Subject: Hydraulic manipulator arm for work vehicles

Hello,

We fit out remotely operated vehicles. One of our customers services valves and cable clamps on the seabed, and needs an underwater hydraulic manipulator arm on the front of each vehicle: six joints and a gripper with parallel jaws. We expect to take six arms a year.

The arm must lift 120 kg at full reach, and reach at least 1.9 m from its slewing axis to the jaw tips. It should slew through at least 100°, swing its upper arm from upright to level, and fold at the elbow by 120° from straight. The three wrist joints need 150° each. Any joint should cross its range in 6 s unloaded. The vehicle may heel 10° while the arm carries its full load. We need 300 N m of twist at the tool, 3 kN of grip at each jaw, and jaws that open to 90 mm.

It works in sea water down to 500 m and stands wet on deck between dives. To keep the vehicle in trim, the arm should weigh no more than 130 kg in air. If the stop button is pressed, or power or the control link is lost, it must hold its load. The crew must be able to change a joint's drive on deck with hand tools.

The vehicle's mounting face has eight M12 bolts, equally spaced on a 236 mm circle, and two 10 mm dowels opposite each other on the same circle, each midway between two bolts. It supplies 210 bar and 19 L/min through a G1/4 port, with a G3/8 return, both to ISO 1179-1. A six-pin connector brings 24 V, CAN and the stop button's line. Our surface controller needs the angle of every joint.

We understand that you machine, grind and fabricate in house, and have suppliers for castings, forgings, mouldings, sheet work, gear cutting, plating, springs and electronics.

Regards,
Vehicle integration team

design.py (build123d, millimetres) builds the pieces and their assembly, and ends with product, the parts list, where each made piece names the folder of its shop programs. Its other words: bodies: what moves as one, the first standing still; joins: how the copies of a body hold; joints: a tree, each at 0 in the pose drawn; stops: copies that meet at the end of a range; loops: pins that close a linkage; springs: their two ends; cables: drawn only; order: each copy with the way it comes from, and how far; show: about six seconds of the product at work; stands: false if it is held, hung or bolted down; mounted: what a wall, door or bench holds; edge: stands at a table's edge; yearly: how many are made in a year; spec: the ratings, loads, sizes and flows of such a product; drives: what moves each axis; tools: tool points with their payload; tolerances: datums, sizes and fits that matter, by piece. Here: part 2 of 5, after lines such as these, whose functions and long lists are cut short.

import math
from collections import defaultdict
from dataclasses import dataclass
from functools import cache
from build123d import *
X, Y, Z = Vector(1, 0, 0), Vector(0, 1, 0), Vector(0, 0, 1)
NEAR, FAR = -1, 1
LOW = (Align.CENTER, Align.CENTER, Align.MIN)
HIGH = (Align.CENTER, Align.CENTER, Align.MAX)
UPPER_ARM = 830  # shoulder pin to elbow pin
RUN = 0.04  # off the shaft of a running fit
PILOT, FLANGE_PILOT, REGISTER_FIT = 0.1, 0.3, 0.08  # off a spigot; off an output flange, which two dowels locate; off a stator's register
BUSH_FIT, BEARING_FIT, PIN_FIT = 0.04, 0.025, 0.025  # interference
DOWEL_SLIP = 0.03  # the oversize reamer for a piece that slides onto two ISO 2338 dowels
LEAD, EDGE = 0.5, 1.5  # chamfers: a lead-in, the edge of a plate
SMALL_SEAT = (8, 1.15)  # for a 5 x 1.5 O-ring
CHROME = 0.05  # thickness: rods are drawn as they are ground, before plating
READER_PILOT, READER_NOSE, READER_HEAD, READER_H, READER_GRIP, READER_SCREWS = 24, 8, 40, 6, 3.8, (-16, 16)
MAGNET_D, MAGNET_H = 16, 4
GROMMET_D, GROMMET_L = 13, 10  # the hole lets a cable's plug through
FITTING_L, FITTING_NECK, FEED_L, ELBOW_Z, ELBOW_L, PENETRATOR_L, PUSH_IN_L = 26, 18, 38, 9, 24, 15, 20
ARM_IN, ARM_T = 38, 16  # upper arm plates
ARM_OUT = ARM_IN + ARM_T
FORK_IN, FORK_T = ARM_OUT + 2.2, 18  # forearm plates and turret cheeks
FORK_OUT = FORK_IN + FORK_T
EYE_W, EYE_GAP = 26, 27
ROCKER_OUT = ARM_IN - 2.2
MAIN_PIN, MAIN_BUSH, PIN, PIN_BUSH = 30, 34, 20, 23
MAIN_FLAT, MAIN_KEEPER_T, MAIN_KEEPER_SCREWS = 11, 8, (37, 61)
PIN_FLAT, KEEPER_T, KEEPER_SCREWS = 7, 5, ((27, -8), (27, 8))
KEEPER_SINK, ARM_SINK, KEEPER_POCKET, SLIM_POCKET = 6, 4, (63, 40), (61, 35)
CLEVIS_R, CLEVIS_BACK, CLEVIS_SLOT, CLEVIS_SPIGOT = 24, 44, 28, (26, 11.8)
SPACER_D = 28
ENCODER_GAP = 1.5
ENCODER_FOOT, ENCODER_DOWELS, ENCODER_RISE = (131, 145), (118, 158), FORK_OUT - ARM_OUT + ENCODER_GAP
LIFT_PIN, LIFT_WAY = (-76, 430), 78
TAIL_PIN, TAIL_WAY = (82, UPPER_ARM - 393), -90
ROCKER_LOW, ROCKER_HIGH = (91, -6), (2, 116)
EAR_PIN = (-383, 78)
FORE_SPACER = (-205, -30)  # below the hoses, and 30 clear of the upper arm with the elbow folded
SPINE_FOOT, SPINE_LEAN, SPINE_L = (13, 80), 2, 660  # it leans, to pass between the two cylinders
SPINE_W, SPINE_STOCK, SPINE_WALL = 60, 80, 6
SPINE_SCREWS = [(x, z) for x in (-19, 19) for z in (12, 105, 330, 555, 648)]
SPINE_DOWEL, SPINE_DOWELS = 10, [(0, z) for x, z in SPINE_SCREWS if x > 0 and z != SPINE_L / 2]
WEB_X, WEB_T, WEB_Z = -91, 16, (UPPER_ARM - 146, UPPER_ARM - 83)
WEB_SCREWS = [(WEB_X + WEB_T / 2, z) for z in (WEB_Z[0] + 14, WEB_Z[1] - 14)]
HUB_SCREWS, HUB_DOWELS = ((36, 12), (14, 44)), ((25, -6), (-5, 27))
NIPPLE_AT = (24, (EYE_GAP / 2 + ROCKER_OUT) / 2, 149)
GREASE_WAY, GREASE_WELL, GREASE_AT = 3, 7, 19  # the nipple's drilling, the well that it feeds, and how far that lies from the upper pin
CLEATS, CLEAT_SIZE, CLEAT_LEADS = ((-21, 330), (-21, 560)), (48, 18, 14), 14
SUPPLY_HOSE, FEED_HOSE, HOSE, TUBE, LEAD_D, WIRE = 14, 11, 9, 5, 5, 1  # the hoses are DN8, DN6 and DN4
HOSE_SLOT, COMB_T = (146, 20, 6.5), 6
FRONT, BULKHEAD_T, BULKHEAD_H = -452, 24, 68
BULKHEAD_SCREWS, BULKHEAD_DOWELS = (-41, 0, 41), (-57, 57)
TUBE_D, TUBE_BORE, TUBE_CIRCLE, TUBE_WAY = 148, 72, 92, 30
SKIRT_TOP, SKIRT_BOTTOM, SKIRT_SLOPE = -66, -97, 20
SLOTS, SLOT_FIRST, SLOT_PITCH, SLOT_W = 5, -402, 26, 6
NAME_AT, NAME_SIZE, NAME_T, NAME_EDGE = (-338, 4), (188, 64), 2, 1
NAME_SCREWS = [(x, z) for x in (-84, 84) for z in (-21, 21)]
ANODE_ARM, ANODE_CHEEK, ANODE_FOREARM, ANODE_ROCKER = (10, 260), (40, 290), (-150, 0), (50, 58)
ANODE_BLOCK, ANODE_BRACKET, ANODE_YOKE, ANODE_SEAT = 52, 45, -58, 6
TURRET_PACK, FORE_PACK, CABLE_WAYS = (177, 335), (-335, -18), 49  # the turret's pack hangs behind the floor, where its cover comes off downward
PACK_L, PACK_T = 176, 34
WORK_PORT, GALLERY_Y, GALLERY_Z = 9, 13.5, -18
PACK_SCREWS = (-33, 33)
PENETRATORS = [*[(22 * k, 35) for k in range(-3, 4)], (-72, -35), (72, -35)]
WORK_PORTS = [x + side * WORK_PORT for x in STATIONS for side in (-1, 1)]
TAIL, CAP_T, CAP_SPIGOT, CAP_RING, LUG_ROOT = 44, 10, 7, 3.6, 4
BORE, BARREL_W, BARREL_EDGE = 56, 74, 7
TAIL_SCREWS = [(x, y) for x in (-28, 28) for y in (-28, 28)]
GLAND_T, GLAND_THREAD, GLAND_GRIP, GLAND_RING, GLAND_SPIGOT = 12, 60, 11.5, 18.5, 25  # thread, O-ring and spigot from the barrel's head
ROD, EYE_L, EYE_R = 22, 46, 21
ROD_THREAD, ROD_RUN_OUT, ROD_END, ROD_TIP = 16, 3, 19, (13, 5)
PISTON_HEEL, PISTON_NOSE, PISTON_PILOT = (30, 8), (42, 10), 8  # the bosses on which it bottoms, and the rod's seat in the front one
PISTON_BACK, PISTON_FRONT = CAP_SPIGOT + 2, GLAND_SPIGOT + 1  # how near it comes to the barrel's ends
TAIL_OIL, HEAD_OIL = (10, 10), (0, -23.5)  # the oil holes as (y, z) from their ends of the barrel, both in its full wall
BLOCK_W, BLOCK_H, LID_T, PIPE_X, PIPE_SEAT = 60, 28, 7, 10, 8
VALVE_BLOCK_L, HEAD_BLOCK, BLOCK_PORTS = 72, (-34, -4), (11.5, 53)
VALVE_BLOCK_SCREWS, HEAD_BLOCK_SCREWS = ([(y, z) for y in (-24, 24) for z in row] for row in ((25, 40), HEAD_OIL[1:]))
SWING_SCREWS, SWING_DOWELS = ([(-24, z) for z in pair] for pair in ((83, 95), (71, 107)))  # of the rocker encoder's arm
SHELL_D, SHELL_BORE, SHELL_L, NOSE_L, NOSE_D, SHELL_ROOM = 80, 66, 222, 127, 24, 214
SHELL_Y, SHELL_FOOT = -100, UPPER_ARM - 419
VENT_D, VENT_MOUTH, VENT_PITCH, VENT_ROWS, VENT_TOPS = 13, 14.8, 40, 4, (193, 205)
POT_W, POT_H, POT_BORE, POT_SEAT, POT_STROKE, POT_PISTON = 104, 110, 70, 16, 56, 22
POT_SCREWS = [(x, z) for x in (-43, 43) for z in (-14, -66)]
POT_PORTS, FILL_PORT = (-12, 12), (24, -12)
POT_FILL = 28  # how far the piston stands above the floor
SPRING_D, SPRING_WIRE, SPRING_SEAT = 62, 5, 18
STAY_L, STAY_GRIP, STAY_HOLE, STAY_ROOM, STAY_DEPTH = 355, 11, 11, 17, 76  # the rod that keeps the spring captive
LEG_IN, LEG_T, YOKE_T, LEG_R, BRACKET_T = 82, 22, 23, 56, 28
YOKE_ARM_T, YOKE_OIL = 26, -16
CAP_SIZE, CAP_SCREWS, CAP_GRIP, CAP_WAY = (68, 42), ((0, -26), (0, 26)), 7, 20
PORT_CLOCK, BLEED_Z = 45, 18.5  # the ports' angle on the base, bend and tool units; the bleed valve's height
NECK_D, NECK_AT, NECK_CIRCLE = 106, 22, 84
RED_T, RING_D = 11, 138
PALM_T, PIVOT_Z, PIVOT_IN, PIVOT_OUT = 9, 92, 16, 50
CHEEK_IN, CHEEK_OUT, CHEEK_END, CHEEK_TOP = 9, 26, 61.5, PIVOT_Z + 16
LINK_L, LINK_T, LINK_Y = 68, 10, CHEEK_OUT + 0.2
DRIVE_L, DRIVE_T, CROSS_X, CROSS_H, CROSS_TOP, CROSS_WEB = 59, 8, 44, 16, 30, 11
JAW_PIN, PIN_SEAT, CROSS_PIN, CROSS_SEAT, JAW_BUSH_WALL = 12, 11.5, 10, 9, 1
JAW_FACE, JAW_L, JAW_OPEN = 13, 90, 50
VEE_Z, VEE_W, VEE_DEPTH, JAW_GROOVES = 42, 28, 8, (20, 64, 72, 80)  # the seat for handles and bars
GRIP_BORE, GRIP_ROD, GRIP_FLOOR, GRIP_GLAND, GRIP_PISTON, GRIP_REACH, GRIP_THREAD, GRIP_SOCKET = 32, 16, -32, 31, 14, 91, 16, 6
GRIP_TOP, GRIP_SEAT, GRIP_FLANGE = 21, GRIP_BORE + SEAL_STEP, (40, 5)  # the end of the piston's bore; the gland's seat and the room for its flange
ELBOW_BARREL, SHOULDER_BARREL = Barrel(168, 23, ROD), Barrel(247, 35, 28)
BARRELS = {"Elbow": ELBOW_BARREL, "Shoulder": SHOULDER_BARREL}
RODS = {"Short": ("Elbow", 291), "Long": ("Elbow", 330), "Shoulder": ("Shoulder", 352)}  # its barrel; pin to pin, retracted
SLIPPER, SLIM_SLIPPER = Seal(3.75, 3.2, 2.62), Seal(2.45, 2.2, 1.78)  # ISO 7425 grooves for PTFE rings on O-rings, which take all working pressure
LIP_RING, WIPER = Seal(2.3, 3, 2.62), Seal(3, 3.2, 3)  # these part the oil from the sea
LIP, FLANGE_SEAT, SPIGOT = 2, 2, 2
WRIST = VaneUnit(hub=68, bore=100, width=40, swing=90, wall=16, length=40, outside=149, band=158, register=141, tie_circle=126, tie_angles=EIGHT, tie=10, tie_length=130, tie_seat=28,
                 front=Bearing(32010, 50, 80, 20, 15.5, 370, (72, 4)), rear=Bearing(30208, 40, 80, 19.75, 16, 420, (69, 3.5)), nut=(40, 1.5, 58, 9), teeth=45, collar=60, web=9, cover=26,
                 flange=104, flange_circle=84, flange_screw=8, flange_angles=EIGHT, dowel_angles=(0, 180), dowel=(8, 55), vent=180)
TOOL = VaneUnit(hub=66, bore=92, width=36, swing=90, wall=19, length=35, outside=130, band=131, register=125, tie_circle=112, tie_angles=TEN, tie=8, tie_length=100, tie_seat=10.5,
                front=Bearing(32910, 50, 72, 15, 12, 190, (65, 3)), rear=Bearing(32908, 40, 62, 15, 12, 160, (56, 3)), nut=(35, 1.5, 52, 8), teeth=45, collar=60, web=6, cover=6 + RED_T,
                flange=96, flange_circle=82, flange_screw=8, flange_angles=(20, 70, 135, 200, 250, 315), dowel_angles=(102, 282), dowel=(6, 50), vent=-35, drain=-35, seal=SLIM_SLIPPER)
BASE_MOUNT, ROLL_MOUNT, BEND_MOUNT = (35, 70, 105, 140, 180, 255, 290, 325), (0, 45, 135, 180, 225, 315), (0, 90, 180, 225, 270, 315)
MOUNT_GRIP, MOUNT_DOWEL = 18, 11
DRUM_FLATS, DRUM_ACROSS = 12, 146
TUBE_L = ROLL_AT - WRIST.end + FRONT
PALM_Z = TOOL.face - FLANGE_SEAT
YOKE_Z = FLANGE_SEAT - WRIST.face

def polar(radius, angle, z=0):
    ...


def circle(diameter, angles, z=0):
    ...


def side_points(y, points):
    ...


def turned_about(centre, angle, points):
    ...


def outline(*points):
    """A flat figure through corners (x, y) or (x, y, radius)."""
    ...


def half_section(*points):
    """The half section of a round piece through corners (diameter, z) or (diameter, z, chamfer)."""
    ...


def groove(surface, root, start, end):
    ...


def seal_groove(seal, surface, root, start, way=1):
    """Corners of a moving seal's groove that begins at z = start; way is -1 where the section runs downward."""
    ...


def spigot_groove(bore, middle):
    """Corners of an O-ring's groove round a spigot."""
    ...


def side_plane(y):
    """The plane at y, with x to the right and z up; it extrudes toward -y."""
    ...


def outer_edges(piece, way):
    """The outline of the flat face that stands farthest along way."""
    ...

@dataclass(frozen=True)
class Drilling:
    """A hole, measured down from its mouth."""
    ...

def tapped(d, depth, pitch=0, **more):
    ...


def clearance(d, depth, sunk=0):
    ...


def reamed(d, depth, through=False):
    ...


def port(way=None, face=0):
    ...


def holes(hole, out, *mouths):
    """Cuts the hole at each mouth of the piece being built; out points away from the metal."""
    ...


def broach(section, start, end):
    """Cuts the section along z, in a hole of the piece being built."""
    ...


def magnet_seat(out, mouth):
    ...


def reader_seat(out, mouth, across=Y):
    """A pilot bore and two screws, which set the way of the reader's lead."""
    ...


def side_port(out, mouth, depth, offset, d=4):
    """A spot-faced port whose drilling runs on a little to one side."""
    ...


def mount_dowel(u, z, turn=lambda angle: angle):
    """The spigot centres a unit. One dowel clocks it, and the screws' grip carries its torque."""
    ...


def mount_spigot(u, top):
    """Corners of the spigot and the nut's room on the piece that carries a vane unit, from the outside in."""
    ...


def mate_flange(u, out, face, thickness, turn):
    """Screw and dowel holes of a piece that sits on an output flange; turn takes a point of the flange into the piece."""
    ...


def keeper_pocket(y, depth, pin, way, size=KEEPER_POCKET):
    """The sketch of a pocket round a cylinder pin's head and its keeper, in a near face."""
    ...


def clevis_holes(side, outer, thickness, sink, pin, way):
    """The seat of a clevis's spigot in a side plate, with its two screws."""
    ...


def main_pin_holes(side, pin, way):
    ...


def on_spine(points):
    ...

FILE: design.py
def arm_plate(side):
    e, out = UPPER_ARM, side * ARM_OUT
    with BuildPart() as plate:
        extrude(side_plane(side * (ARM_IN + ARM_T / 2)) * outline(
            (-47, -46, 45), (46, -46, 45), (46, e - 520, 40), (108, e - 446, 20), (108, e - 374, 14), (46, e - 340, 20), (46, e + 44, 43), (-47, e + 44, 43), (-47, e - 44, 12), (-60, e - 66, 12), (WEB_X, e - 81, 3),
            (WEB_X, e - 148, 12), (-47, e - 209, 20), (-47, e - 291, 20), (-78, e - 333, 20), (-102, e - 400, 20), (-102, e - 450, 20), (-47, e - 520, 40)), ARM_T / 2, both=True)
        chamfer(outer_edges(plate, Y * side), EDGE)
        chamfer(outer_edges(plate, -Y * side), LEAD)
        for pin, way in ((LIFT_PIN, LIFT_WAY), (TAIL_PIN, TAIL_WAY)):
            if side == NEAR:
                extrude(keeper_pocket(out, ARM_SINK, pin, way, SLIM_POCKET), ARM_SINK, -Y, mode=Mode.SUBTRACT)
            clevis_holes(side, ARM_OUT, ARM_T, ARM_SINK, pin, way)
        holes(reamed(MAIN_BUSH, ARM_T, through=True), Y * side, (0, out, 0), (0, out, e))
        holes(reamed(SPINE_DOWEL, ARM_T, through=True), Y * side, *side_points(out, on_spine(SPINE_DOWELS)))
        holes(clearance(6, ARM_T, 7), Y * side, *side_points(out, WEB_SCREWS))
        if side == NEAR:
            holes(tapped(8, ARM_T, through=True), -Y, *side_points(out, on_spine(SPINE_SCREWS)))
            holes(tapped(6, ARM_T, through=True), -Y, *side_points(out, [(x, SHELL_FOOT + z) for x, z in POT_SCREWS]))
        else:
            holes(clearance(8, ARM_T, 7), Y, *side_points(out, on_spine(SPINE_SCREWS)))
            holes(tapped(6, ARM_T, through=True), Y, *[(0, out, z) for at in ENCODER_FOOT for z in (at, e - at)], *side_points(out, CLEATS))
            holes(reamed(6, 8), Y, *[(0, out, z) for at in ENCODER_DOWELS for z in (at, e - at)])
            holes(tapped(8, ARM_T, through=True), Y, *side_points(out, [ANODE_ARM]))
    return plate.part


def make_near_arm_plate():
    return arm_plate(NEAR)


def make_far_arm_plate():
    return arm_plate(FAR)


SPINE_BORE = (SPINE_W - 2 * SPINE_WALL, SPINE_STOCK - 2 * SPINE_WALL)


def make_arm_spine():
    """A box tube, clamped and dowelled between the plates: it carries the upper arm's torsion, and the forearm's hoses run through it"""
    with BuildPart() as spine:
        with BuildSketch():
            Rectangle(SPINE_W, 2 * ARM_IN)
            Rectangle(*SPINE_BORE, mode=Mode.SUBTRACT)
        extrude(amount=SPINE_L)
        wall = ARM_IN - SPINE_BORE[1] / 2
        for side in (NEAR, FAR):
            holes(clearance(8, wall), Y * side, *side_points(side * ARM_IN, SPINE_SCREWS))
            holes(reamed(SPINE_DOWEL, wall, through=True), Y * side, *side_points(side * ARM_IN, SPINE_DOWELS))
    return spine.part


def make_spine_comb():
    """A rubber grommet in each mouth of the spine, a little larger than it"""
    with BuildPart() as comb:
        with BuildSketch():
            RectangleRounded(SPINE_BORE[0] + 0.8, SPINE_BORE[1] + 0.8, 6)
            for d, y in ((FEED_HOSE, -GALLERY_Y), (TUBE, 0), (FEED_HOSE, GALLERY_Y)):
                with Locations((0, y)):
                    Circle(d / 2, mode=Mode.SUBTRACT)
                    Rectangle(SPINE_W, 3, align=(Align.MIN, Align.CENTER), mode=Mode.SUBTRACT)
        extrude(amount=COMB_T)
    return comb.part


def make_hose_cleat():
    """Holds two leads on the far plate, each in a grommet"""
    length, height, thick = CLEAT_SIZE
    with BuildPart() as cleat:
        with BuildSketch(Plane.XY.offset(-thick / 2)):
            RectangleRounded(length, height, 2)
            with Locations((-CLEAT_LEADS, 0), (CLEAT_LEADS, 0)):
                Circle(GROMMET_D / 2, mode=Mode.SUBTRACT)
                Rectangle(LEAD_D, height, align=(Align.CENTER, Align.MIN), mode=Mode.SUBTRACT)
        extrude(amount=thick)
        holes(clearance(6, height), Y, (0, height / 2, 0))
    return cleat.part


def make_cross_web():
    with BuildPart() as web:
        with Locations((WEB_X + WEB_T / 2, 0, WEB_Z[0])):
            Box(WEB_T, 2 * ARM_IN, WEB_Z[1] - WEB_Z[0], align=LOW)
        for side in (NEAR, FAR):
            holes(tapped(6, 13), Y * side, *side_points(side * ARM_IN, WEB_SCREWS))
    return web.part


def clevis(half):
    """A cross block that carries a cylinder's eye on a short span of its pin; the cylinder lies toward -x.
    Its spigots sit in the side plates, so the pin passes through one bore only."""
    spigot, end = CLEVIS_SPIGOT[0] - RUN, half + CLEVIS_SPIGOT[1]
    with BuildPart() as block:
        extrude(side_plane(0) * outline((-CLEVIS_R, -CLEVIS_R, CLEVIS_R - 0.5), (CLEVIS_BACK, -CLEVIS_R, 8), (CLEVIS_BACK, CLEVIS_R, 8), (-CLEVIS_R, CLEVIS_R, CLEVIS_R - 0.5)), half, both=True)
        Cylinder(spigot / 2, 2 * end, rotation=(90, 0, 0))
        rims = block.edges().group_by(Axis.Y)
        chamfer(rims[0] + rims[-1], LEAD)
        with BuildSketch():
            with Locations((CLEVIS_SLOT, 0)):
                RectangleRounded(80, EYE_GAP, 6.5, align=(Align.MAX, Align.CENTER))
        extrude(amount=CLEVIS_R, both=True, mode=Mode.SUBTRACT)
        holes(reamed(PIN, 2 * end, through=True), -Y, (0, -end, 0))
        for side in (NEAR, FAR):
            holes(tapped(6, 16), Y * side, *side_points(side * half, KEEPER_SCREWS))
    return block.part


def make_wide_clevis():
    return clevis(FORK_IN)


def make_narrow_clevis():
    return clevis(ARM_IN)


def make_forearm_spacer():
    with BuildPart() as bar:
        revolve(half_section((0, -FORK_IN), (SPACER_D, -FORK_IN, LEAD), (SPACER_D, FORK_IN, LEAD), (0, FORK_IN)), Axis.Z)
        for end in (-1, 1):
            holes(tapped(10, 22), Z * end, (0, 0, end * FORK_IN))
    return bar.part


def kept_pin(d, length, head, flat, keeper, proud, magnet=False):
    """The keeper lies in a slot under the head, and holds the pin both ways and against turning."""
    with BuildPart() as pin:
        revolve(half_section((0, -length), (d - RUN, -length, 1), (d - RUN, 0), (head, 0), (head, keeper + proud, 1), (0, keeper + proud)), Axis.Z)
        with Locations((flat, 0, 0)):
            Box(head, head, keeper + 0.2, align=(Align.MIN, Align.CENTER, Align.MIN), mode=Mode.SUBTRACT)
        holes(tapped(6 if d == MAIN_PIN else 5, 12), Z, (0, 0, keeper + proud))  # for the puller
        if d == MAIN_PIN:
            magnet_seat(-Z, (0, 0, -length))
        elif magnet:
            holes(tapped(6, 9), -Z, (0, 0, -length))
    return pin.part


def make_main_pin():
    return kept_pin(MAIN_PIN, 2 * FORK_OUT, 43, MAIN_FLAT, MAIN_KEEPER_T, 5)


def make_long_pin():
    return kept_pin(PIN, 2 * FORK_OUT - KEEPER_SINK, 27, PIN_FLAT, KEEPER_T, 3.5)


def make_arm_pin():
    return kept_pin(PIN, 2 * ARM_OUT - ARM_SINK, 27, PIN_FLAT, KEEPER_T, 3.5)


def make_rocker_pin():
    return kept_pin(PIN, 2 * ROCKER_OUT - KEEPER_SINK - MAGNET_H, 27, PIN_FLAT, KEEPER_T, 3.5, magnet=True)


def make_main_keeper():
    with BuildPart() as keeper:
        extrude(outline((2, -35, 3), (78, -14, 12), (78, 14, 12), (2, 35, 3), (2, 23, 2), (MAIN_FLAT + 0.05, 23, 4.5), (MAIN_FLAT + 0.05, -23, 4.5), (2, -23, 2)), MAIN_KEEPER_T, Z)
        chamfer(outer_edges(keeper, Z), EDGE)
        extrude(Plane.XY.offset(MAIN_KEEPER_T) * outline((24, -23, 4.5), (72, -10, 7), (72, 10, 7), (24, 23, 4.5)), 2, -Z, mode=Mode.SUBTRACT)
        holes(clearance(6, MAIN_KEEPER_T - 2), Z, *[(x, 0, MAIN_KEEPER_T - 2) for x in MAIN_KEEPER_SCREWS])
    return keeper.part


def make_pin_keeper():
    with BuildPart() as keeper:
        extrude(outline((PIN_FLAT + 0.05, -16, 2), (41, -16, 13), (41, 16, 13), (PIN_FLAT + 0.05, 16, 2)), KEEPER_T, Z)
        holes(clearance(6, KEEPER_T), Z, *[(x, y, KEEPER_T) for x, y in KEEPER_SCREWS])
    return keeper.part


def make_encoder_arm():
    """Stands on the upper arm, on two dowels, and holds the reader over a main pin's end"""
    (first, last), seat = ENCODER_DOWELS, ENCODER_RISE + READER_NOSE
    with BuildPart() as arm:
        with BuildSketch(Plane.XY.offset(ENCODER_RISE)):
            Circle(26)
            Rectangle(last + 7, 30, align=(Align.MIN, Align.CENTER))
            fillet([v for v in vertices() if 0 < v.X < 25], 9)
        extrude(amount=READER_NOSE + 4)
        with Locations(((first + last) / 2, 0, 0)):
            Box(last - first + 14, 30, ENCODER_RISE, align=LOW)
        with BuildSketch(Plane.XY.offset(seat)):
            Circle(READER_HEAD / 2 + 1)
            Rectangle(90, 12, align=(Align.MIN, Align.CENTER))
            with Locations((90, 0)):
                Circle(6)
        extrude(amount=4, mode=Mode.SUBTRACT)
        reader_seat(Z, (0, 0, seat))
        holes(clearance(6, seat + 4, seat + 4 - 22), Z, *[(x, 0, seat + 4) for x in ENCODER_FOOT])
        holes(reamed(6 + DOWEL_SLIP, 8), -Z, *[(x, 0, 0) for x in ENCODER_DOWELS])
    return arm.part


SWING_SEAT, SWING_SINK = ROCKER_OUT + ENCODER_GAP + READER_NOSE, 2


def make_rocker_encoder_arm():
    """On the far side of the upper elbow cylinder. Its reader measures the rocker against that cylinder, which with the elbow's angle gives both strokes"""
    (x, first), (_, last) = SWING_DOWELS
    foot = [(x + 9, last + 7, 3), (x - 9, last + 7, 3), (x - 9, first - 7)]
    with BuildPart() as arm:
        extrude(side_plane(SWING_SEAT) * outline((-23, -23, 22), (23, -23, 22), (23, 15, 22), *foot, (-23, 15, 20)), READER_NOSE, -Y)
        extrude(side_plane(SWING_SEAT) * outline(*foot, (x + 9, first - 7, 3)), SWING_SEAT - BARREL_W / 2, -Y)
        reader_seat(Y, (0, SWING_SEAT, 0), Z)
        holes(clearance(5, SWING_SEAT - BARREL_W / 2, SWING_SINK), Y, *side_points(SWING_SEAT, SWING_SCREWS))
        holes(reamed(6 + DOWEL_SLIP, SWING_SEAT - BARREL_W / 2, through=True), Y, *side_points(SWING_SEAT, SWING_DOWELS))
    return arm.part


ROCKER_WAY = math.degrees(math.atan2(ROCKER_HIGH[1] - ROCKER_LOW[1], ROCKER_HIGH[0] - ROCKER_LOW[0]))
ROCKER_PINS = ((ROCKER_LOW, ROCKER_WAY), (ROCKER_HIGH, ROCKER_WAY + 180))
ROCKER_T = ROCKER_OUT - EYE_GAP / 2


def rocker_plate(side):
    out, (x, y, z) = side * ROCKER_OUT, NIPPLE_AT
    nose, outlet = (19, z, 7) if side == NEAR else (x + 7, z, 3), Vector(ROCKER_HIGH[0] + GREASE_AT, EYE_GAP / 2, ROCKER_HIGH[1])
    with BuildPart() as plate:
        extrude(side_plane(out - side * ROCKER_T / 2) * outline((-27, -27, 26), (22, -27, 16), (42, -8, 9), (60, -8, 9), (76, -38, 14), (106, -38, 14), (124, -3, 10), nose, (-8, z, 18),
                                                                (-25, 122, 24), (-11, 78, 30), (-27, 22, 30)), ROCKER_T / 2, both=True)
        chamfer(outer_edges(plate, Y * side), EDGE)
        holes(reamed(MAIN_BUSH, ROCKER_T, through=True), Y * side, (0, out, 0))
        holes(reamed(6, ROCKER_T, through=True), Y * side, *side_points(out, HUB_DOWELS))
        for pin, way in ROCKER_PINS:
            sink = KEEPER_SINK * (side == NEAR)
            if side == NEAR:
                extrude(keeper_pocket(out, sink, pin, way, SLIM_POCKET), sink, -Y, mode=Mode.SUBTRACT)
                holes(tapped(6, ROCKER_T - sink, through=True), -Y, *side_points(out + sink, turned_about(pin, way, KEEPER_SCREWS)))
            holes(reamed(PIN, ROCKER_T - sink, through=True), Y * side, *side_points(out + sink, [pin]))
        if side == NEAR:
            holes(tapped(8, 16), Y, *side_points(-EYE_GAP / 2, HUB_SCREWS))
        else:
            holes(clearance(8, ROCKER_T, 8), Y, *side_points(out, HUB_SCREWS))
            holes(tapped(6, 12), Y, *side_points(out, [ANODE_ROCKER]))
            holes(tapped(6, 7, way=(GREASE_WAY, z - outlet.Z)), Z, NIPPLE_AT)
            holes(Drilling(GREASE_WELL, round(y - outlet.Y) + GREASE_WAY), -Y, outlet)  # the grease comes out on the cylinder's eye
    return plate.part


def make_near_rocker_plate():
    return rocker_plate(NEAR)


def make_far_rocker_plate():
    return rocker_plate(FAR)


def make_rocker_hub():
    """Holds the rocker's plates apart"""
    with BuildPart() as hub:
        extrude(side_plane(0) * outline((-24, -24, 23), (18, -24, 20), (54, 10, 12), (14, 66, 12), (-24, 16, 20)), EYE_GAP / 2, both=True)
        holes(Drilling(MAIN_PIN + 1, EYE_GAP, "flat", True), Y, (0, EYE_GAP / 2, 0))
        holes(clearance(8, EYE_GAP), Y, *side_points(EYE_GAP / 2, HUB_SCREWS))
        holes(reamed(6, EYE_GAP, through=True), Y, *side_points(EYE_GAP / 2, HUB_DOWELS))
    return hub.part


HOSE_SLOT_AT = (FORE_PACK[0], FORE_PACK[1] + PACK_T + ELBOW_Z)
CABLE_HOLES = [(FORE_PACK[0] + x, CABLE_WAYS) for x, _ in PENETRATORS[:4]]


def forearm_plate(side):
    out, middle = side * FORK_OUT, FRONT + BULKHEAD_T / 2
    lean = (SKIRT_TOP - SKIRT_BOTTOM) * math.tan(math.radians(SKIRT_SLOPE))
    with BuildPart() as plate:
        extrude(side_plane(side * (FORK_IN + FORK_T / 2)) * outline((45, -51, 48), (45, 51, 48), (-322, 51, 14), (-366, 106, 10), (-430, 106, 10), (FRONT, 80, 10), (FRONT, SKIRT_TOP - 4, 8), (-428, SKIRT_BOTTOM, 5),
                                                                    (-266, SKIRT_BOTTOM, 8), (-216, -51, 14)), FORK_T / 2, both=True)
        chamfer(outer_edges(plate, Y * side), EDGE)
        extrude(Plane.YZ * outline((out, SKIRT_TOP), (out - side * lean, SKIRT_BOTTOM), (out, SKIRT_BOTTOM)), -FRONT, -X, mode=Mode.SUBTRACT)
        with BuildSketch(side_plane(0)):
            with Locations([(SLOT_FIRST + k * SLOT_PITCH, SKIRT_BOTTOM) for k in range(SLOTS)]):
                SlotOverall(2 * (SKIRT_TOP - SKIRT_BOTTOM) - 2, SLOT_W, rotation=90)
        extrude(amount=FORK_OUT, both=True, mode=Mode.SUBTRACT)
        chamfer(outer_edges(plate, -Y * side), LEAD)
        skirt = outer_edges(plate, (Y * side).rotate(Axis.X, -side * SKIRT_SLOPE))
        chamfer([edge for edge in skirt if edge.bounding_box().max.Z < SKIRT_TOP - LEAD], LEAD)
        if side == NEAR:
            extrude(keeper_pocket(out, KEEPER_SINK, EAR_PIN, 180), KEEPER_SINK, -Y, mode=Mode.SUBTRACT)
            holes(tapped(4, 8), -Y, *side_points(out, turned_about(NAME_AT, 0, NAME_SCREWS)))
        else:
            with BuildSketch(side_plane(out)):  # hose ends and plugs pass through here
                with Locations(HOSE_SLOT_AT):
                    RectangleRounded(*HOSE_SLOT)
            extrude(amount=FORK_T, mode=Mode.SUBTRACT)
            holes(Drilling(GROMMET_D, FORK_T, through=True), Y, *side_points(out, CABLE_HOLES))
            holes(tapped(8, 12), Y, *side_points(out, [ANODE_FOREARM]))
        main_pin_holes(side, (0, 0), 180)
        clevis_holes(side, FORK_OUT, FORK_T, KEEPER_SINK, EAR_PIN, 180)
        holes(clearance(10, FORK_T, 10.5), Y * side, *side_points(out, [FORE_SPACER, *[(middle, z) for z in BULKHEAD_SCREWS]]))
        holes(clearance(8, FORK_T, 9), Y * side, *side_points(out, [(FORE_PACK[0] + x, FORE_PACK[1] + PACK_T / 2) for x in PACK_SCREWS]))
        holes(reamed(8 + DOWEL_SLIP, 9), -Y * side, *[(middle, side * FORK_IN, z) for z in BULKHEAD_DOWELS])
    return plate.part


def make_near_forearm_plate():
    return forearm_plate(NEAR)


def make_far_forearm_plate():
    return forearm_plate(FAR)


def make_hose_comb():
    """A rubber grommet for eight hoses, a little larger than its slot"""
    length, height, radius = HOSE_SLOT
    with BuildPart() as comb:
        with BuildSketch():
            RectangleRounded(length + 0.8, height + 0.8, radius + 0.4)
            with Locations([(x, 0) for x in WORK_PORTS]):
                Circle(HOSE / 2, mode=Mode.SUBTRACT)
                Rectangle(3, height, align=(Align.CENTER, Align.MIN), mode=Mode.SUBTRACT)
        extrude(amount=COMB_T)
    return comb.part


def make_name_plate():
    with BuildPart() as plate:
        with BuildSketch():
            RectangleRounded(*NAME_SIZE, 10)
        extrude(amount=NAME_T)
        chamfer(outer_edges(plate, Z), NAME_EDGE)
        for side in (-1, 1):
            extrude(Plane.XY.offset(NAME_T) * outline((-60, side * 21, 1.6), (60, side * 21, 1.6), (69, side * 29, 1.6), (-69, side * 29, 1.6)), 0.6, -Z, mode=Mode.SUBTRACT)
        holes(clearance(4, NAME_T), Z, *[(x, y, NAME_T) for x, y in NAME_SCREWS])
    return plate.part


TUBE_SCREWS = tuple(60 * k for k in range(6))


def make_bulkhead():
    """Along z like the roll unit, its front face on z = 0."""
    with BuildPart() as block:
        Box(2 * BULKHEAD_H, 2 * FORK_IN, BULKHEAD_T, align=HIGH)
        Cylinder((TUBE_BORE - PILOT) / 2, 3, align=LOW)
        holes(Drilling(50, BULKHEAD_T + 3, "flat", True), Z, (0, 0, 3))
        holes(clearance(10, BULKHEAD_T, 11), -Z, *circle(TUBE_CIRCLE, TUBE_SCREWS, -BULKHEAD_T))
        for side in (NEAR, FAR):
            holes(tapped(10, 20), Y * side, *[(x, side * FORK_IN, -BULKHEAD_T / 2) for x in BULKHEAD_SCREWS])
            holes(reamed(8, 12), Y * side, *[(x, side * FORK_IN, -BULKHEAD_T / 2) for x in BULKHEAD_DOWELS])
    return block.part


def make_roll_tube():
    wall = TUBE_L - WRIST.room - READER_NOSE
    with BuildPart() as tube:
        revolve(half_section((0, wall), (TUBE_BORE, wall), (TUBE_BORE, 0, LEAD), (TUBE_D, 0, 1), *groove(TUBE_D, TUBE_D - 1.2, TUBE_L - 21, TUBE_L - 20), (TUBE_D, TUBE_L, LEAD), *mount_spigot(WRIST, TUBE_L), (0, TUBE_L - WRIST.room)), Axis.Z)
        reader_seat(-Z, (0, 0, wall), X)
        holes(clearance(WRIST.tie, TUBE_L, TUBE_L - MOUNT_GRIP), -Z, *circle(WRIST.tie_circle, ROLL_MOUNT))
        holes(reamed(6, 8), Z, mount_dowel(WRIST, TUBE_L))
        holes(tapped(10, 20), -Z, *circle(TUBE_CIRCLE, TUBE_SCREWS))
        side_port(-Y, (0, -TUBE_D / 2, TUBE_L - 9.5), 46, Z * 2.5)
        holes(Drilling(GROMMET_D, 42), -Y, (0, -TUBE_D / 2, TUBE_WAY))  # the encoder cable's way
    return tube.part


# Cylinders


def honed_length(b):
    """The plain bore, between the lead-ins for both O-rings."""
    return TAIL + 1.5, TAIL + b.length - GLAND_GRIP - 4.5


def barrel(b):
    """Both ends are sealed in the plain bore, so the gland's thread and its relief see no oil pressure."""
    head, top, (start, end) = TAIL + b.length, BARREL_W / 2, honed_length(b)
    relief = groove(BORE + 1.4, GLAND_THREAD + 0.6, end + 2, head - GLAND_GRIP)[:3]
    with BuildPart() as body:
        with Locations((0, 0, TAIL)):
            Box(BARREL_W, BARREL_W, b.length, align=LOW)
        chamfer(body.edges().filter_by(Axis.Z), BARREL_EDGE)
        revolve(half_section((0, TAIL), (BORE + 1.4, TAIL), (BORE, start), (BORE, end), *relief, (GLAND_THREAD, head - GLAND_GRIP), (GLAND_THREAD, head), (0, head)), Axis.Z, mode=Mode.SUBTRACT)
        for face, (y, z), seats in ((TAIL, TAIL_OIL, VALVE_BLOCK_SCREWS), (head, HEAD_OIL, HEAD_BLOCK_SCREWS)):
            holes(Drilling(4, 13), X, (top, y, face + z))
            holes(tapped(5, 11), X, *[(top, y, face + z) for y, z in seats])
        holes(tapped(8, 17), -Z, *[(x, y, TAIL) for x, y in TAIL_SCREWS])
        if b is ELBOW_BARREL:
            holes(tapped(5, 11), Y, *side_points(top, SWING_SCREWS))
            holes(reamed(6, 8), Y, *side_points(top, SWING_DOWELS))
    return body.part


def make_elbow_barrel():
    return barrel(ELBOW_BARREL)


def make_shoulder_barrel():
    return barrel(SHOULDER_BARREL)


def make_tail_cap():
    """Of the rod eye's steel, since it bears the same pull. Four screws hold it on the barrel with its lug square; the piston's heel bottoms in its spigot."""
    room, floor, lug = PISTON_HEEL[0] + 2, PISTON_HEEL[1] - PISTON_BACK, EYE_R + 1
    with BuildPart() as cap:
        with BuildSketch():
            RectangleRounded(BARREL_W - 1, BARREL_W - 1, 8.5)
        extrude(amount=CAP_T)
        with BuildSketch():
            RectangleRounded(2 * lug, EYE_W, 3)
        extrude(amount=TAIL + lug)
        fillet(cap.faces().filter_by(Plane.XY).sort_by(Axis.Z)[1].inner_wires()[0].edges(), LUG_ROOT)
        with BuildSketch(side_plane(0)):
            with Locations((0, TAIL)):
                Rectangle(3 * lug, 2 * lug, align=(Align.CENTER, Align.MIN))
                Circle(lug, mode=Mode.SUBTRACT)
        extrude(amount=EYE_W, both=True, mode=Mode.SUBTRACT)
        revolve(half_section((0, floor), (room, floor), (room, -CAP_SPIGOT, LEAD), (BORE - PILOT, -CAP_SPIGOT, LEAD), *spigot_groove(BORE, -CAP_RING), (BORE - PILOT, 0), (0, 0)), Axis.Z)
        holes(reamed(PIN_BUSH, EYE_W, through=True), Y, (0, EYE_W / 2, TAIL))
        holes(clearance(8, CAP_T), Z, *[(x, y, CAP_T) for x, y in TAIL_SCREWS])
    return cap.part


GLAND_BUSH, GLAND_BUSH_L = {22: 25, 28: 32}, 15  # each rod's bush: its outside and length
GLAND_FLOOR, GLAND_SEAL, WIPER_LIP = PISTON_NOSE[1] - PISTON_FRONT, 1, 2


def wiper_seat(bore, rod, face):
    """Corners of a wiper's groove and its open mouth, from the face inward."""
    mouth = rod + WIPER.deep + 1
    return [(mouth, face), (mouth, face - WIPER_LIP), *seal_groove(WIPER, bore, rod + 2 * WIPER.deep, face - WIPER_LIP - WIPER.wide, -1)[1:]]


def gland_body(b):
    """From the oil outward: room for the piston's nose, guide bush, rod seal, wiper. Outside, its O-ring lies between the oil and the thread."""
    bore, seat, length, room, land, grip = b.rod + 0.2, GLAND_BUSH[b.rod], GLAND_BUSH_L, PISTON_NOSE[0] + 2, HEAD_OIL[1] + 2, LEAD - GLAND_GRIP
    with BuildPart() as gland:
        revolve(half_section((room, -GLAND_SPIGOT, LEAD), (BORE - 4, -GLAND_SPIGOT, LEAD), (BORE - 4, land), (BORE - PILOT, land, LEAD), *spigot_groove(BORE, -GLAND_RING), (BORE - PILOT, grip), (GLAND_THREAD, grip, 1.2),
                             *groove(GLAND_THREAD, GLAND_THREAD - 2.4, -2.5, 0)[:3], (BARREL_W - 1, 0, LEAD), (BARREL_W - 1, GLAND_T, 1.5), *wiper_seat(bore, b.rod, GLAND_T),
                             *seal_groove(SLIPPER, bore, b.rod + 2 * SLIPPER.deep, GLAND_SEAL, -1), (bore, GLAND_FLOOR + length), (seat, GLAND_FLOOR + length), (seat, GLAND_FLOOR, LEAD), (room, GLAND_FLOOR)), Axis.Z)
        holes(Drilling(5, 5), Z, *circle(46, (45, 135, 225, 315), GLAND_T))  # for the pin spanner
    return gland.part


def make_rod_gland():
    return gland_body(ELBOW_BARREL)


def make_shoulder_gland():
    return gland_body(SHOULDER_BARREL)


PISTON_GUIDE, GUIDE_T, PISTON_SEAL = (2, 11.7), 1.5, 15  # the groove takes a 1.5 x 9.5 guide strip

ROD_SEAT, ROD_LOCK = tapped(ROD_THREAD, ROD_END + 2, 1.5, sink=(ROD_THREAD + 0.2, ROD_RUN_OUT + 0.5)), ROD_END + ROD_TIP[1] / 2


def rod_foot(b):
    """Where the rod's shoulder bears in the piston."""
    return b.piston + PISTON_NOSE[1] - PISTON_PILOT


def piston_body(b):
    """Steel, so that the rod can be drawn tighter than its pull; only the strip and the seal touch the bore. The thread is blind and the set screw is on the rod's side, so nothing joins the chambers."""
    d, (heel, back), (nose, long), foot = BORE - 0.3, PISTON_HEEL, PISTON_NOSE, rod_foot(b)
    with BuildPart() as piston:
        revolve(half_section((0, -back), (heel, -back, 1), (heel, 0), (d, 0, LEAD), *groove(d, BORE - 2 * GUIDE_T, *PISTON_GUIDE), *seal_groove(SLIPPER, d, BORE - 2 * SLIPPER.deep, PISTON_SEAL), (d, b.piston, 1),
                             (nose, b.piston), (nose, b.piston + long, 1), (b.rod, b.piston + long, LEAD), (b.rod, foot), (0, foot)), Axis.Z)
        holes(ROD_SEAT, Z, (0, 0, foot))
        holes(tapped(4, (nose - b.rod) / 2 + 1, through=True), X, (nose / 2, 0, foot + PISTON_PILOT / 2))  # tapped right through into the rod's seat
        holes(Drilling(4, 5), -Z, *circle(38, (90, 270)))  # for the pin spanner
    return piston.part


def make_piston():
    return piston_body(ELBOW_BARREL)


def make_shoulder_piston():
    return piston_body(SHOULDER_BARREL)


def under_chrome(d):
    return d - RUN - 2 * CHROME


def rod_length(name):
    size, shut = RODS[name]
    return shut - EYE_L - TAIL - PISTON_BACK - rod_foot(BARRELS[size])


def rod(name):
    """Its threads run out without an undercut. Piston and eye are each drawn to 55 kN on the bench, with the rod in a split bronze clamp, and locked by a set screw."""
    length, d, (tip, long) = rod_length(name), under_chrome(BARRELS[RODS[name][0]].rod), ROD_TIP
    with BuildPart() as bar:
        revolve(half_section((0, -ROD_END), (ROD_THREAD, -ROD_END, 1.2), (ROD_THREAD, 0), (d, 0, 0.3), (d, length, 0.3), (ROD_THREAD, length), (ROD_THREAD, length + ROD_END - (ROD_THREAD - tip) / 2),
                             (tip, length + ROD_END), (tip, length + ROD_END + long, LEAD), (0, length + ROD_END + long)), Axis.Z)
    return bar.part


def make_short_rod():
    return rod("Short")


def make_long_rod():
    return rod("Long")


def make_shoulder_rod():
    return rod("Shoulder")


def make_rod_eye():
    with BuildPart() as eye:
        extrude(side_plane(0) * outline((-EYE_R, -EYE_L, 5), (EYE_R, -EYE_L, 5), (EYE_R, EYE_R, EYE_R - 0.5), (-EYE_R, EYE_R, EYE_R - 0.5)), EYE_W / 2, both=True)
        holes(reamed(PIN_BUSH, EYE_W, through=True), Y, (0, EYE_W / 2, 0))
        holes(ROD_SEAT, -Z, (0, 0, -EYE_L))
        holes(tapped(4, EYE_R - ROD_TIP[0] / 2, through=True), X, (EYE_R, 0, ROD_LOCK - EYE_L))
    return eye.part


def block_screws(tail):
    """As (y, z) from the block's end of the barrel."""
    return VALVE_BLOCK_SCREWS if tail else HEAD_BLOCK_SCREWS


def block_plan(tail):
    start, end = (0, VALVE_BLOCK_L) if tail else HEAD_BLOCK
    with BuildSketch() as plan:
        with Locations((0, (start + end) / 2)):
            RectangleRounded(BLOCK_W, end - start, 4)
    return Plane.YZ * plan.sketch


def port_block(tail):
    """Stands on the barrel over an oil hole; a pipe takes the rod side's oil to the tail block, which has both ports."""
    way, (cap_port, rod_port) = TAIL_OIL if tail else HEAD_OIL, BLOCK_PORTS
    with BuildPart() as block:
        extrude(block_plan(tail), BLOCK_H, X)
        holes(Drilling(4, BLOCK_H, through=True, sink=SMALL_SEAT), -X, (0, *way))
        holes(Drilling(*SMALL_SEAT, "flat"), X, (BLOCK_H, *way))
        holes(clearance(5, BLOCK_H), -X, *[(0, y, z) for y, z in block_screws(tail)])
        if tail:
            holes(Drilling(10, PIPE_SEAT, "ream", way=(6, VALVE_BLOCK_L - rod_port + 2)), Z, (PIPE_X, 0, VALVE_BLOCK_L))
            holes(port((6, BLOCK_W / 2 - way[0] + 3)), Y, (PIPE_X, BLOCK_W / 2, cap_port))
            holes(port((5, BLOCK_W / 2)), -Y, (PIPE_X, -BLOCK_W / 2, rod_port))
            holes(tapped(6, 12), Y, (BLOCK_H / 2, BLOCK_W / 2, ANODE_BLOCK))
        else:
            holes(Drilling(10, PIPE_SEAT, "ream", way=(6, way[1] - HEAD_BLOCK[0] + 2)), -Z, (PIPE_X, 0, HEAD_BLOCK[0]))
    return block.part


def make_tail_block():
    return port_block(True)


def make_head_block():
    return port_block(False)


def block_lid(tail):
    """Shuts the drilling through which the cylinder is bled."""
    with BuildPart() as lid:
        extrude(block_plan(tail), LID_T, X)
        holes(clearance(5, LID_T, 4), X, *[(LID_T, y, z) for y, z in block_screws(tail)])
    return lid.part


def make_tail_lid():
    return block_lid(True)


def make_head_lid():
    return block_lid(False)


PIPE_RING = 4


def pipe_length(b):
    return b.length + HEAD_BLOCK[0] - VALVE_BLOCK_L + 2 * PIPE_SEAT - 0.4


def transfer_pipe(b):
    """It takes the rod side's oil from the head block to the tail block, with an O-ring at each end."""
    d, end = 10 - RUN, pipe_length(b)
    with BuildPart() as pipe:
        revolve(half_section((5, 0), (d, 0, LEAD), *groove(d, 7.6, PIPE_RING - 1, PIPE_RING + 1), *groove(d, 7.6, end - PIPE_RING - 1, end - PIPE_RING + 1), (d, end, LEAD), (5, end)), Axis.Z)
    return pipe.part


def make_elbow_pipe():
    return transfer_pipe(ELBOW_BARREL)


def make_shoulder_pipe():
    return transfer_pipe(SHOULDER_BARREL)


# Compensator: the sea comes in through the shell and, with the spring, presses on the oil under the piston


def make_compensator_shell():
    with BuildPart() as shell:
        revolve(half_section((SHELL_BORE, 0, LEAD), (SHELL_D - PILOT, 0, LEAD), (SHELL_D - PILOT, SHELL_L), (NOSE_D, SHELL_L + NOSE_L, LEAD), (0, SHELL_L + NOSE_L), (0, SHELL_ROOM), (SHELL_BORE, SHELL_ROOM)), Axis.Z)
        holes(Drilling(STAY_HOLE, SHELL_L + NOSE_L - SHELL_ROOM, through=True, sink=(STAY_ROOM, STAY_DEPTH)), Z, (0, 0, SHELL_L + NOSE_L))
        for k in range(8):
            holes(Drilling(VENT_D, 10, cone=VENT_MOUTH), polar(1, 45 * k), *[polar(SHELL_D / 2, 45 * k, VENT_TOPS[k % 2] - row * VENT_PITCH) for row in range(VENT_ROWS + 1)])
        for end in (-1, 1):
            holes(tapped(6, 8, through=True), X * end, (end * SHELL_D / 2, 0, POT_SEAT / 2))
    return shell.part


def make_compensator_pot():
    back, floor = -ARM_OUT - SHELL_Y, -POT_STROKE - POT_PISTON
    with BuildPart() as pot:
        with BuildSketch(Plane.XY.offset(POT_SEAT)):
            RectangleRounded(POT_W, 2 * back, 4)
        extrude(amount=-POT_H)
        holes(reamed(SHELL_D, POT_SEAT), Z, (0, 0, POT_SEAT))
        holes(reamed(POT_BORE, -floor), Z, (0, 0, 0))
        holes(clearance(6, 2 * back, 2 * back - 58), -Y, *side_points(-back, POT_SCREWS))
        holes(port((5, POT_H - POT_SEAT + floor + 1)), -Z, *[(0, y, POT_SEAT - POT_H) for y in POT_PORTS], (*FILL_PORT, POT_SEAT - POT_H))
        for end in (-1, 1):
            holes(clearance(6, 14), X * end, (end * POT_W / 2, 0, POT_SEAT / 2))
    return pot.part


POT_RING = POT_BORE - 2 * LIP_RING.deep


def make_compensator_piston():
    d = POT_BORE - 0.3
    with BuildPart() as piston:
        revolve(half_section((0, 0), (d, 0, 1), *seal_groove(LIP_RING, d, POT_RING, 4), (d, POT_PISTON, LEAD), (SPRING_D + 1, POT_PISTON), (SPRING_D + 1, SPRING_SEAT), (0, SPRING_SEAT)), Axis.Z)
        holes(tapped(6, STAY_GRIP + 1), Z, (0, 0, SPRING_SEAT))
    return piston.part


SPRING_FOOT = POT_FILL - POT_STROKE - POT_PISTON + SPRING_SEAT
SPRING_L = SHELL_ROOM - SPRING_FOOT


def make_compensator_spring():
    with BuildPart() as spring:
        Cylinder(SPRING_D / 2, SPRING_L, align=LOW)
        Cylinder(SPRING_D / 2 - SPRING_WIRE, SPRING_L, align=LOW, mode=Mode.SUBTRACT)
    return spring.part


# Wrist: the origin is the wrist's centre, the elbow lies toward +x, the bend axis is z


def from_bend(angle):
    """An angle on the bend unit, as it lies on the bracket."""
    return 180 + PORT_CLOCK - angle


def make_wrist_bracket():
    outer, low, top, radius = LEG_IN + LEG_T, WRIST.end, WRIST.end + BRACKET_T, DRUM_ACROSS / 2 + 1
    with BuildPart() as bracket:
        with BuildSketch(Plane.XY.offset(low)):
            Circle(radius)
            Polygon(polar(radius, -76), (LEG_IN, -LEG_R), (outer, -LEG_R), (outer, LEG_R), (LEG_IN, LEG_R), polar(radius, 76), align=None)
        extrude(amount=BRACKET_T)
        with BuildSketch(Plane.YZ.offset(LEG_IN)):
            Circle(LEG_R)
            Rectangle(2 * LEG_R, low, align=(Align.CENTER, Align.MIN))
        extrude(amount=LEG_T)
        chamfer(outer_edges(bracket, Z), EDGE)
        extrude(side_plane(0) * outline((outer - 20, top), (outer, top - 20), (outer, top)), radius, both=True, mode=Mode.SUBTRACT)
        with Locations((0, 0, low)):
            Cylinder((WRIST.rear.outside - PILOT) / 2, SPIGOT, align=HIGH)
        with Locations((0, 0, low + WRIST.room)):
            Cylinder(WRIST.nut[2] / 2 + 1.5, WRIST.room + SPIGOT, align=HIGH, mode=Mode.SUBTRACT)
        with BuildSketch(Plane.YZ.offset(outer)):
            Circle(WRIST.flange / 2)
        extrude(amount=-FLANGE_SEAT, mode=Mode.SUBTRACT)
        holes(Drilling(42, BRACKET_T - WRIST.room - READER_NOSE, "flat"), Z, (0, 0, top))
        reader_seat(Z, (0, 0, low + WRIST.room + READER_NOSE))
        holes(clearance(WRIST.tie, BRACKET_T, BRACKET_T - MOUNT_GRIP), Z, *circle(WRIST.tie_circle, map(from_bend, BEND_MOUNT), top))
        holes(reamed(6, 8), -Z, mount_dowel(WRIST, low, from_bend))
        holes(tapped(6, 12), Y, (LEG_IN + LEG_T / 2, LEG_R, ANODE_BRACKET))
        holes(tapped(4, 9), Z, *[(x, y, top) for x, y in CAP_SCREWS])
        mate_flange(WRIST, -X, X * outer, LEG_T, lambda p: Vector(0, -p.Y, -p.X))
        side_port(Y, (0, radius, low + 9.5), 46, -Z * 2.5)
        holes(port((4, radius - 24), 1), -X, (-radius, 0, low + BLEED_Z))
        holes(Drilling(4, BLEED_Z - WRIST.room), -Z, (-25, 0, low + WRIST.room))
    return bracket.part


def make_encoder_cap():
    d, height = CAP_SIZE
    with BuildPart() as cap:
        revolve(half_section((40, 0), (d, 0), (d, height, 3.5), (0, height), (0, height - 5), (40, height - 5)), Axis.Z)
        holes(clearance(4, height, height - CAP_GRIP), Z, *[(x, y, height) for x, y in CAP_SCREWS])
        holes(Drilling(GROMMET_D, 17), X, (d / 2, 0, CAP_WAY))  # the cable's way
    return cap.part


def make_wrist_yoke():
    inner, outer, under = -LEG_IN, -LEG_IN - YOKE_T, YOKE_Z - YOKE_ARM_T
    with BuildPart() as yoke:
        extrude(side_plane(0) * outline((LEG_R + 1, YOKE_Z), (inner, YOKE_Z, 10.5), (inner, LEG_R + 1), (outer, LEG_R + 1), (outer, under, 33), (LEG_R + 1, under)), LEG_R, both=True)
        chamfer(outer_edges(yoke, Y) + outer_edges(yoke, -Y), EDGE)
        for plane, thick in ((Plane.XY.offset(under), YOKE_ARM_T), (Plane((outer, 0, 0), x_dir=Z, z_dir=X), YOKE_T)):
            with BuildSketch(plane):
                Rectangle(2 * LEG_R, 3 * LEG_R, align=(Align.MIN, Align.CENTER))
                Circle(LEG_R, mode=Mode.SUBTRACT)
            extrude(amount=thick, mode=Mode.SUBTRACT)
        with Locations((0, 0, YOKE_Z)):
            Cylinder(WRIST.flange / 2, FLANGE_SEAT, align=HIGH, mode=Mode.SUBTRACT)
        with Locations((0, 0, under)):
            Cylinder(32, 6, align=HIGH)
        with Locations(Plane((outer, 0, 0), z_dir=-X).location):
            Cylinder((TOOL.rear.outside - PILOT) / 2, SPIGOT, align=LOW)
        with Locations(Plane((outer + TOOL.room, 0, 0), z_dir=-X).location):
            Cylinder(TOOL.nut[2] / 2 + 1.5, TOOL.room + SPIGOT, align=LOW, mode=Mode.SUBTRACT)
        holes(Drilling(36, 3, "flat"), -Z, (0, 0, under - 6))
        holes(Drilling(50, YOKE_T - TOOL.room - READER_NOSE, "flat"), X, (inner, 0, 0))
        with Locations((inner, 0, 0)):
            Box(2 * (YOKE_T - TOOL.room - READER_NOSE), LEG_R, 8, align=(Align.CENTER, Align.MIN, Align.CENTER), mode=Mode.SUBTRACT)  # the encoder cable's way
        reader_seat(X, (outer + TOOL.room + READER_NOSE, 0, 0), Z)
        mate_flange(WRIST, -Z, Z * YOKE_Z, YOKE_ARM_T, lambda p: p.rotate(Axis.Z, PORT_CLOCK))
        holes(clearance(8, YOKE_T, 9), X, *[(inner, p.X, p.Y) for p in circle(NECK_CIRCLE, (45, 135, 225, 315))])
        holes(reamed(6, 8), -X, (outer, 0, -NECK_CIRCLE / 2), (outer, 0, NECK_CIRCLE / 2))
        holes(port((4, 37), 1), Y, (outer + 10, LEG_R, YOKE_OIL))
        holes(tapped(6, 12), Y, (inner - YOKE_T / 2, LEG_R, ANODE_YOKE))
    return yoke.part


# Gripper: the jaws open along x, the pins lie along y


def jaw_pin_at(angle):
    return PIVOT_IN + LINK_L * math.sin(math.radians(angle)), PIVOT_Z + LINK_L * math.cos(math.radians(angle))


def crosshead_z(angle):
    x, z = jaw_pin_at(angle)
    return z - math.sqrt(DRIVE_L**2 - (x - CROSS_X) ** 2)


JAW_SHUT = math.degrees(math.asin((JAW_FACE - PIVOT_IN) / LINK_L))
JAW_EYE = JAW_PIN + 2 * JAW_BUSH_WALL
PIVOTS = (-PIVOT_OUT, -PIVOT_IN, PIVOT_IN, PIVOT_OUT)
PALM_SCREWS = circle(TOOL.flange_circle, [angle - PORT_CLOCK for angle in TOOL.flange_angles])
CHEEK_BOLTS, RIM_BOLTS = [p for p in PALM_SCREWS if abs(p.Y) < CHEEK_OUT], [p for p in PALM_SCREWS if abs(p.Y) > CHEEK_OUT]
CHEEK_SINK = 8


def make_palm():
    """Four screws go down through its cheeks and two stand between the inner links: with the jaws open a key reaches all six, and the gripper comes off with its links pinned."""
    top = PALM_Z + PALM_T
    with BuildPart() as palm:
        revolve(half_section((0, TOOL.face), (TOOL.flange, TOOL.face), (TOOL.flange, PALM_Z), (RING_D, PALM_Z, LEAD), (RING_D, top, 2), (0, top)), Axis.Z)
        extrude(side_plane(0) * outline((-CHEEK_END, top), (CHEEK_END, top), (CHEEK_END, CHEEK_TOP, 10), (-CHEEK_END, CHEEK_TOP, 10)), CHEEK_OUT, both=True)
        with Locations((0, 0, top)):
            Box(RING_D, 2 * CHEEK_IN, 40, align=LOW, mode=Mode.SUBTRACT)
        with BuildSketch(Plane.XY.offset(PALM_Z)):
            RectangleRounded(2 * CROSS_X + 26, 2 * CHEEK_IN, 5.5)
        extrude(amount=PALM_T, mode=Mode.SUBTRACT)
        holes(clearance(8, CHEEK_TOP - TOOL.face, CHEEK_SINK), Z, *[p + Z * CHEEK_TOP for p in CHEEK_BOLTS])
        holes(clearance(8, top - TOOL.face), Z, *[p + Z * top for p in RIM_BOLTS])
        holes(reamed(8 + DOWEL_SLIP, top - TOOL.face, through=True), -Z, *circle(TOOL.flange_circle, [angle - PORT_CLOCK for angle in TOOL.dowel_angles], TOOL.face))
        for side in (NEAR, FAR):
            holes(reamed(PIN_SEAT, CHEEK_OUT - CHEEK_IN, through=True), Y * side, *[(x, side * CHEEK_OUT, PIVOT_Z) for x in PIVOTS])
    return palm.part


GRIP_PISTON_SEAL, GRIP_SEAL, GRIP_RING = (GRIP_PISTON - SLIPPER.wide) / 2, GRIP_GLAND + 10, GRIP_GLAND + 4


def make_grip_piston():
    """Piston and rod in one; it pushes to shut the jaws. A key in its heel holds it while the crosshead is tightened on the bench."""
    d, bar = under_chrome(GRIP_BORE), under_chrome(GRIP_ROD)
    heel = round(GRIP_FLOOR + GRIP_REACH + CROSS_H / 2 - crosshead_z(JAW_OPEN), 1)
    with BuildPart() as piston:
        revolve(half_section((0, heel), (GRIP_ROD, heel, LEAD), (GRIP_ROD, 0), (d, 0, 1), *seal_groove(SLIPPER, d, GRIP_BORE - 2 * SLIPPER.deep, GRIP_PISTON_SEAL), (d, GRIP_PISTON, 1), (bar, GRIP_PISTON),
                             (bar, GRIP_REACH, LEAD), *groove(12, 9.4, GRIP_REACH, GRIP_REACH + 3)[1:], (12, GRIP_REACH + GRIP_THREAD, 1.4), (0, GRIP_REACH + GRIP_THREAD)), Axis.Z)
        holes(Drilling(GRIP_SOCKET, GRIP_SOCKET + 2), -Z, (0, 0, heel))
        broach(outline(*[(p.X, p.Y) for p in circle((GRIP_SOCKET + 0.1) / math.cos(math.pi / 6), range(0, 360, 60))]), heel, heel + GRIP_SOCKET)
    return piston.part


def make_grip_gland():
    d, rim, ledge = GRIP_SEAT - PILOT, GRIP_FLANGE[0] - 0.2, TOOL.face - GRIP_FLANGE[1]
    with BuildPart() as gland:
        revolve(half_section((GRIP_ROD, GRIP_GLAND, LEAD), (d, GRIP_GLAND, 1), *spigot_groove(GRIP_SEAT, GRIP_RING), (d, ledge), (rim, ledge, LEAD), (rim, TOOL.face, LEAD),
                             *wiper_seat(GRIP_ROD, GRIP_ROD, TOOL.face), *seal_groove(SLIPPER, GRIP_ROD, GRIP_ROD + 2 * SLIPPER.deep, GRIP_SEAL, -1)), Axis.Z)
    return gland.part


CROSS_THREAD = GRIP_THREAD + 3


def make_crosshead():
    """A beam, deepest in the middle. The rod's thread is blind, so the top, which a grip puts in tension, is whole."""
    half, foot = CHEEK_IN - 0.2, X * CROSS_X + polar(CROSS_H / 2, 60)
    with BuildPart() as head:
        with BuildSketch(side_plane(0)):
            SlotCenterToCenter(2 * CROSS_X, CROSS_H)
            add(outline((-foot.X, foot.Y), (foot.X, foot.Y), (10, CROSS_TOP, 12), (-10, CROSS_TOP, 12)))
        extrude(amount=half, both=True)
        with BuildSketch():
            with Locations((-CROSS_X, 0), (CROSS_X, 0)):
                SlotOverall(2 * (CROSS_X - CROSS_WEB), DRIVE_T + 0.4)
        extrude(amount=CROSS_TOP, both=True, mode=Mode.SUBTRACT)
        holes(tapped(12, CROSS_THREAD), -Z, (0, 0, -CROSS_H / 2))
        for side, d in ((FAR, CROSS_PIN), (NEAR, CROSS_SEAT)):
            holes(reamed(d, half - DRIVE_T / 2), Y * side, *[(x, side * half, 0) for x in (-CROSS_X, CROSS_X)])
    return head.part


def make_drive_link():
    with BuildPart() as link:
        with BuildSketch():
            Circle(8.5)
            Polygon((0, -8.5), (DRIVE_L, -10), (DRIVE_L, 10), (0, 8.5), align=None)
            with Locations((DRIVE_L, 0)):
                Circle(10)
        extrude(amount=DRIVE_T)
        holes(reamed(CROSS_PIN + 2 * JAW_BUSH_WALL, DRIVE_T, through=True), Z, (0, 0, DRIVE_T))
        holes(reamed(JAW_EYE, DRIVE_T, through=True), Z, (DRIVE_L, 0, DRIVE_T))
    return link.part


def make_inner_link():
    with BuildPart() as link:
        with BuildSketch():
            with Locations((LINK_L / 2, 0)):
                SlotCenterToCenter(LINK_L, 21)
        extrude(amount=LINK_T)
        holes(reamed(JAW_EYE, LINK_T, through=True), Z, (0, 0, LINK_T), (LINK_L, 0, LINK_T))
    return link.part


def make_outer_link():
    """Two bars and the web that joins them on the outside; it lies along z."""
    with BuildPart() as link:
        with BuildSketch(side_plane(0)):
            with Locations((0, LINK_L / 2)):
                SlotCenterToCenter(LINK_L, 22, rotation=90)
        extrude(amount=LINK_Y + LINK_T, both=True)
        with BuildSketch(Plane.YZ):
            with Locations((0, 0), (0, LINK_L)):
                RectangleRounded(2 * LINK_Y, 42, 5.5)
        extrude(amount=20, both=True, mode=Mode.SUBTRACT)
        with Locations((5, 0, LINK_L / 2)):
            Box(20, 2 * LINK_Y, LINK_L, align=(Align.MAX, Align.CENTER, Align.CENTER), mode=Mode.SUBTRACT)
        with BuildSketch(Plane.YZ.offset(10)):
            with Locations((0, LINK_L / 2)):
                RectangleRounded(44, 20, 3.5)
        extrude(amount=1, mode=Mode.SUBTRACT)
        holes(reamed(JAW_EYE, 2 * (LINK_Y + LINK_T), through=True), Y, (0, LINK_Y + LINK_T, 0), (0, LINK_Y + LINK_T, LINK_L))
    return link.part


def make_finger():
    """A wedge on two pins, its origin at the inner one."""
    span, wide = PIVOT_OUT - PIVOT_IN, LINK_Y + LINK_T
    with BuildPart() as finger:
        extrude(side_plane(0) * outline((-JAW_FACE, -11, 4), (span + 10, -11, 6), (span + 27, 10, 5), (span + 20, 21, 5), (24, 27, 12), (-2, JAW_L, 4), (-JAW_FACE, JAW_L, 2),
                                        (-JAW_FACE, VEE_Z + VEE_W / 2), (VEE_DEPTH - JAW_FACE, VEE_Z, 8.5), (-JAW_FACE, VEE_Z - VEE_W / 2)), wide, both=True)
        for side in (NEAR, FAR):
            with Locations((span / 2, side * wide, 13)):
                Box(120, 2 * (wide - CHEEK_OUT), 40, align=HIGH, mode=Mode.SUBTRACT)
        with BuildSketch(Plane.XY.offset(12)):
            with Locations((-2, 0)):
                SlotOverall(52, DRIVE_T + 0.4)
        extrude(amount=-30, mode=Mode.SUBTRACT)
        with Locations([(-JAW_FACE, 0, z) for z in JAW_GROOVES]):
            Box(1.6, 2 * wide, 3, mode=Mode.SUBTRACT)  # grooves across the gripping face
        holes(reamed(JAW_PIN, 2 * CHEEK_OUT, through=True), Y, (0, CHEEK_OUT, 0), (span, CHEEK_OUT, 0))
    return finger.part


JAW_HEAD = [(17, 0), (17, 3, 1), (0, 3)]
JAW_GRIP, PIN_JOURNAL = 2 * (LINK_Y + LINK_T) + 0.4, LINK_T + 0.65


def make_link_pin():
    """Pressed through the whole cheek, up to its shoulder."""
    d, seat, end = JAW_PIN - RUN, PIN_SEAT + PIN_FIT, CHEEK_IN + 0.2 - JAW_GRIP / 2
    with BuildPart() as pin:
        revolve(half_section((0, end), (seat, end, LEAD), (seat, -PIN_JOURNAL), (d, -PIN_JOURNAL), (d, 0), *JAW_HEAD), Axis.Z)
        holes(tapped(4, 7), Z, (0, 0, 3))  # for the puller
    return pin.part


CROSS_END, CROSS_STEP = CHEEK_IN - 0.5, -DRIVE_T / 2 - 0.2


def make_cross_pin():
    """It passes through one ear of the crosshead and the drive link's bush, and is pressed into the other ear up to its shoulder"""
    d, seat = CROSS_PIN - RUN, CROSS_SEAT + PIN_FIT
    with BuildPart() as pin:
        revolve(half_section((0, -CROSS_END), (seat, -CROSS_END, LEAD), (seat, CROSS_STEP), (d, CROSS_STEP), (d, CROSS_END, LEAD), (0, CROSS_END)), Axis.Z)
    return pin.part


def make_jaw_pin():
    d = JAW_PIN - RUN
    with BuildPart() as pin:
        revolve(half_section((0, -JAW_GRIP - 4), (d, -JAW_GRIP - 4, LEAD), *groove(d, 9, -JAW_GRIP - 1.15, -JAW_GRIP), (d, 0), *JAW_HEAD), Axis.Z)
        holes(tapped(4, 7), Z, (0, 0, 3))
    return pin.part
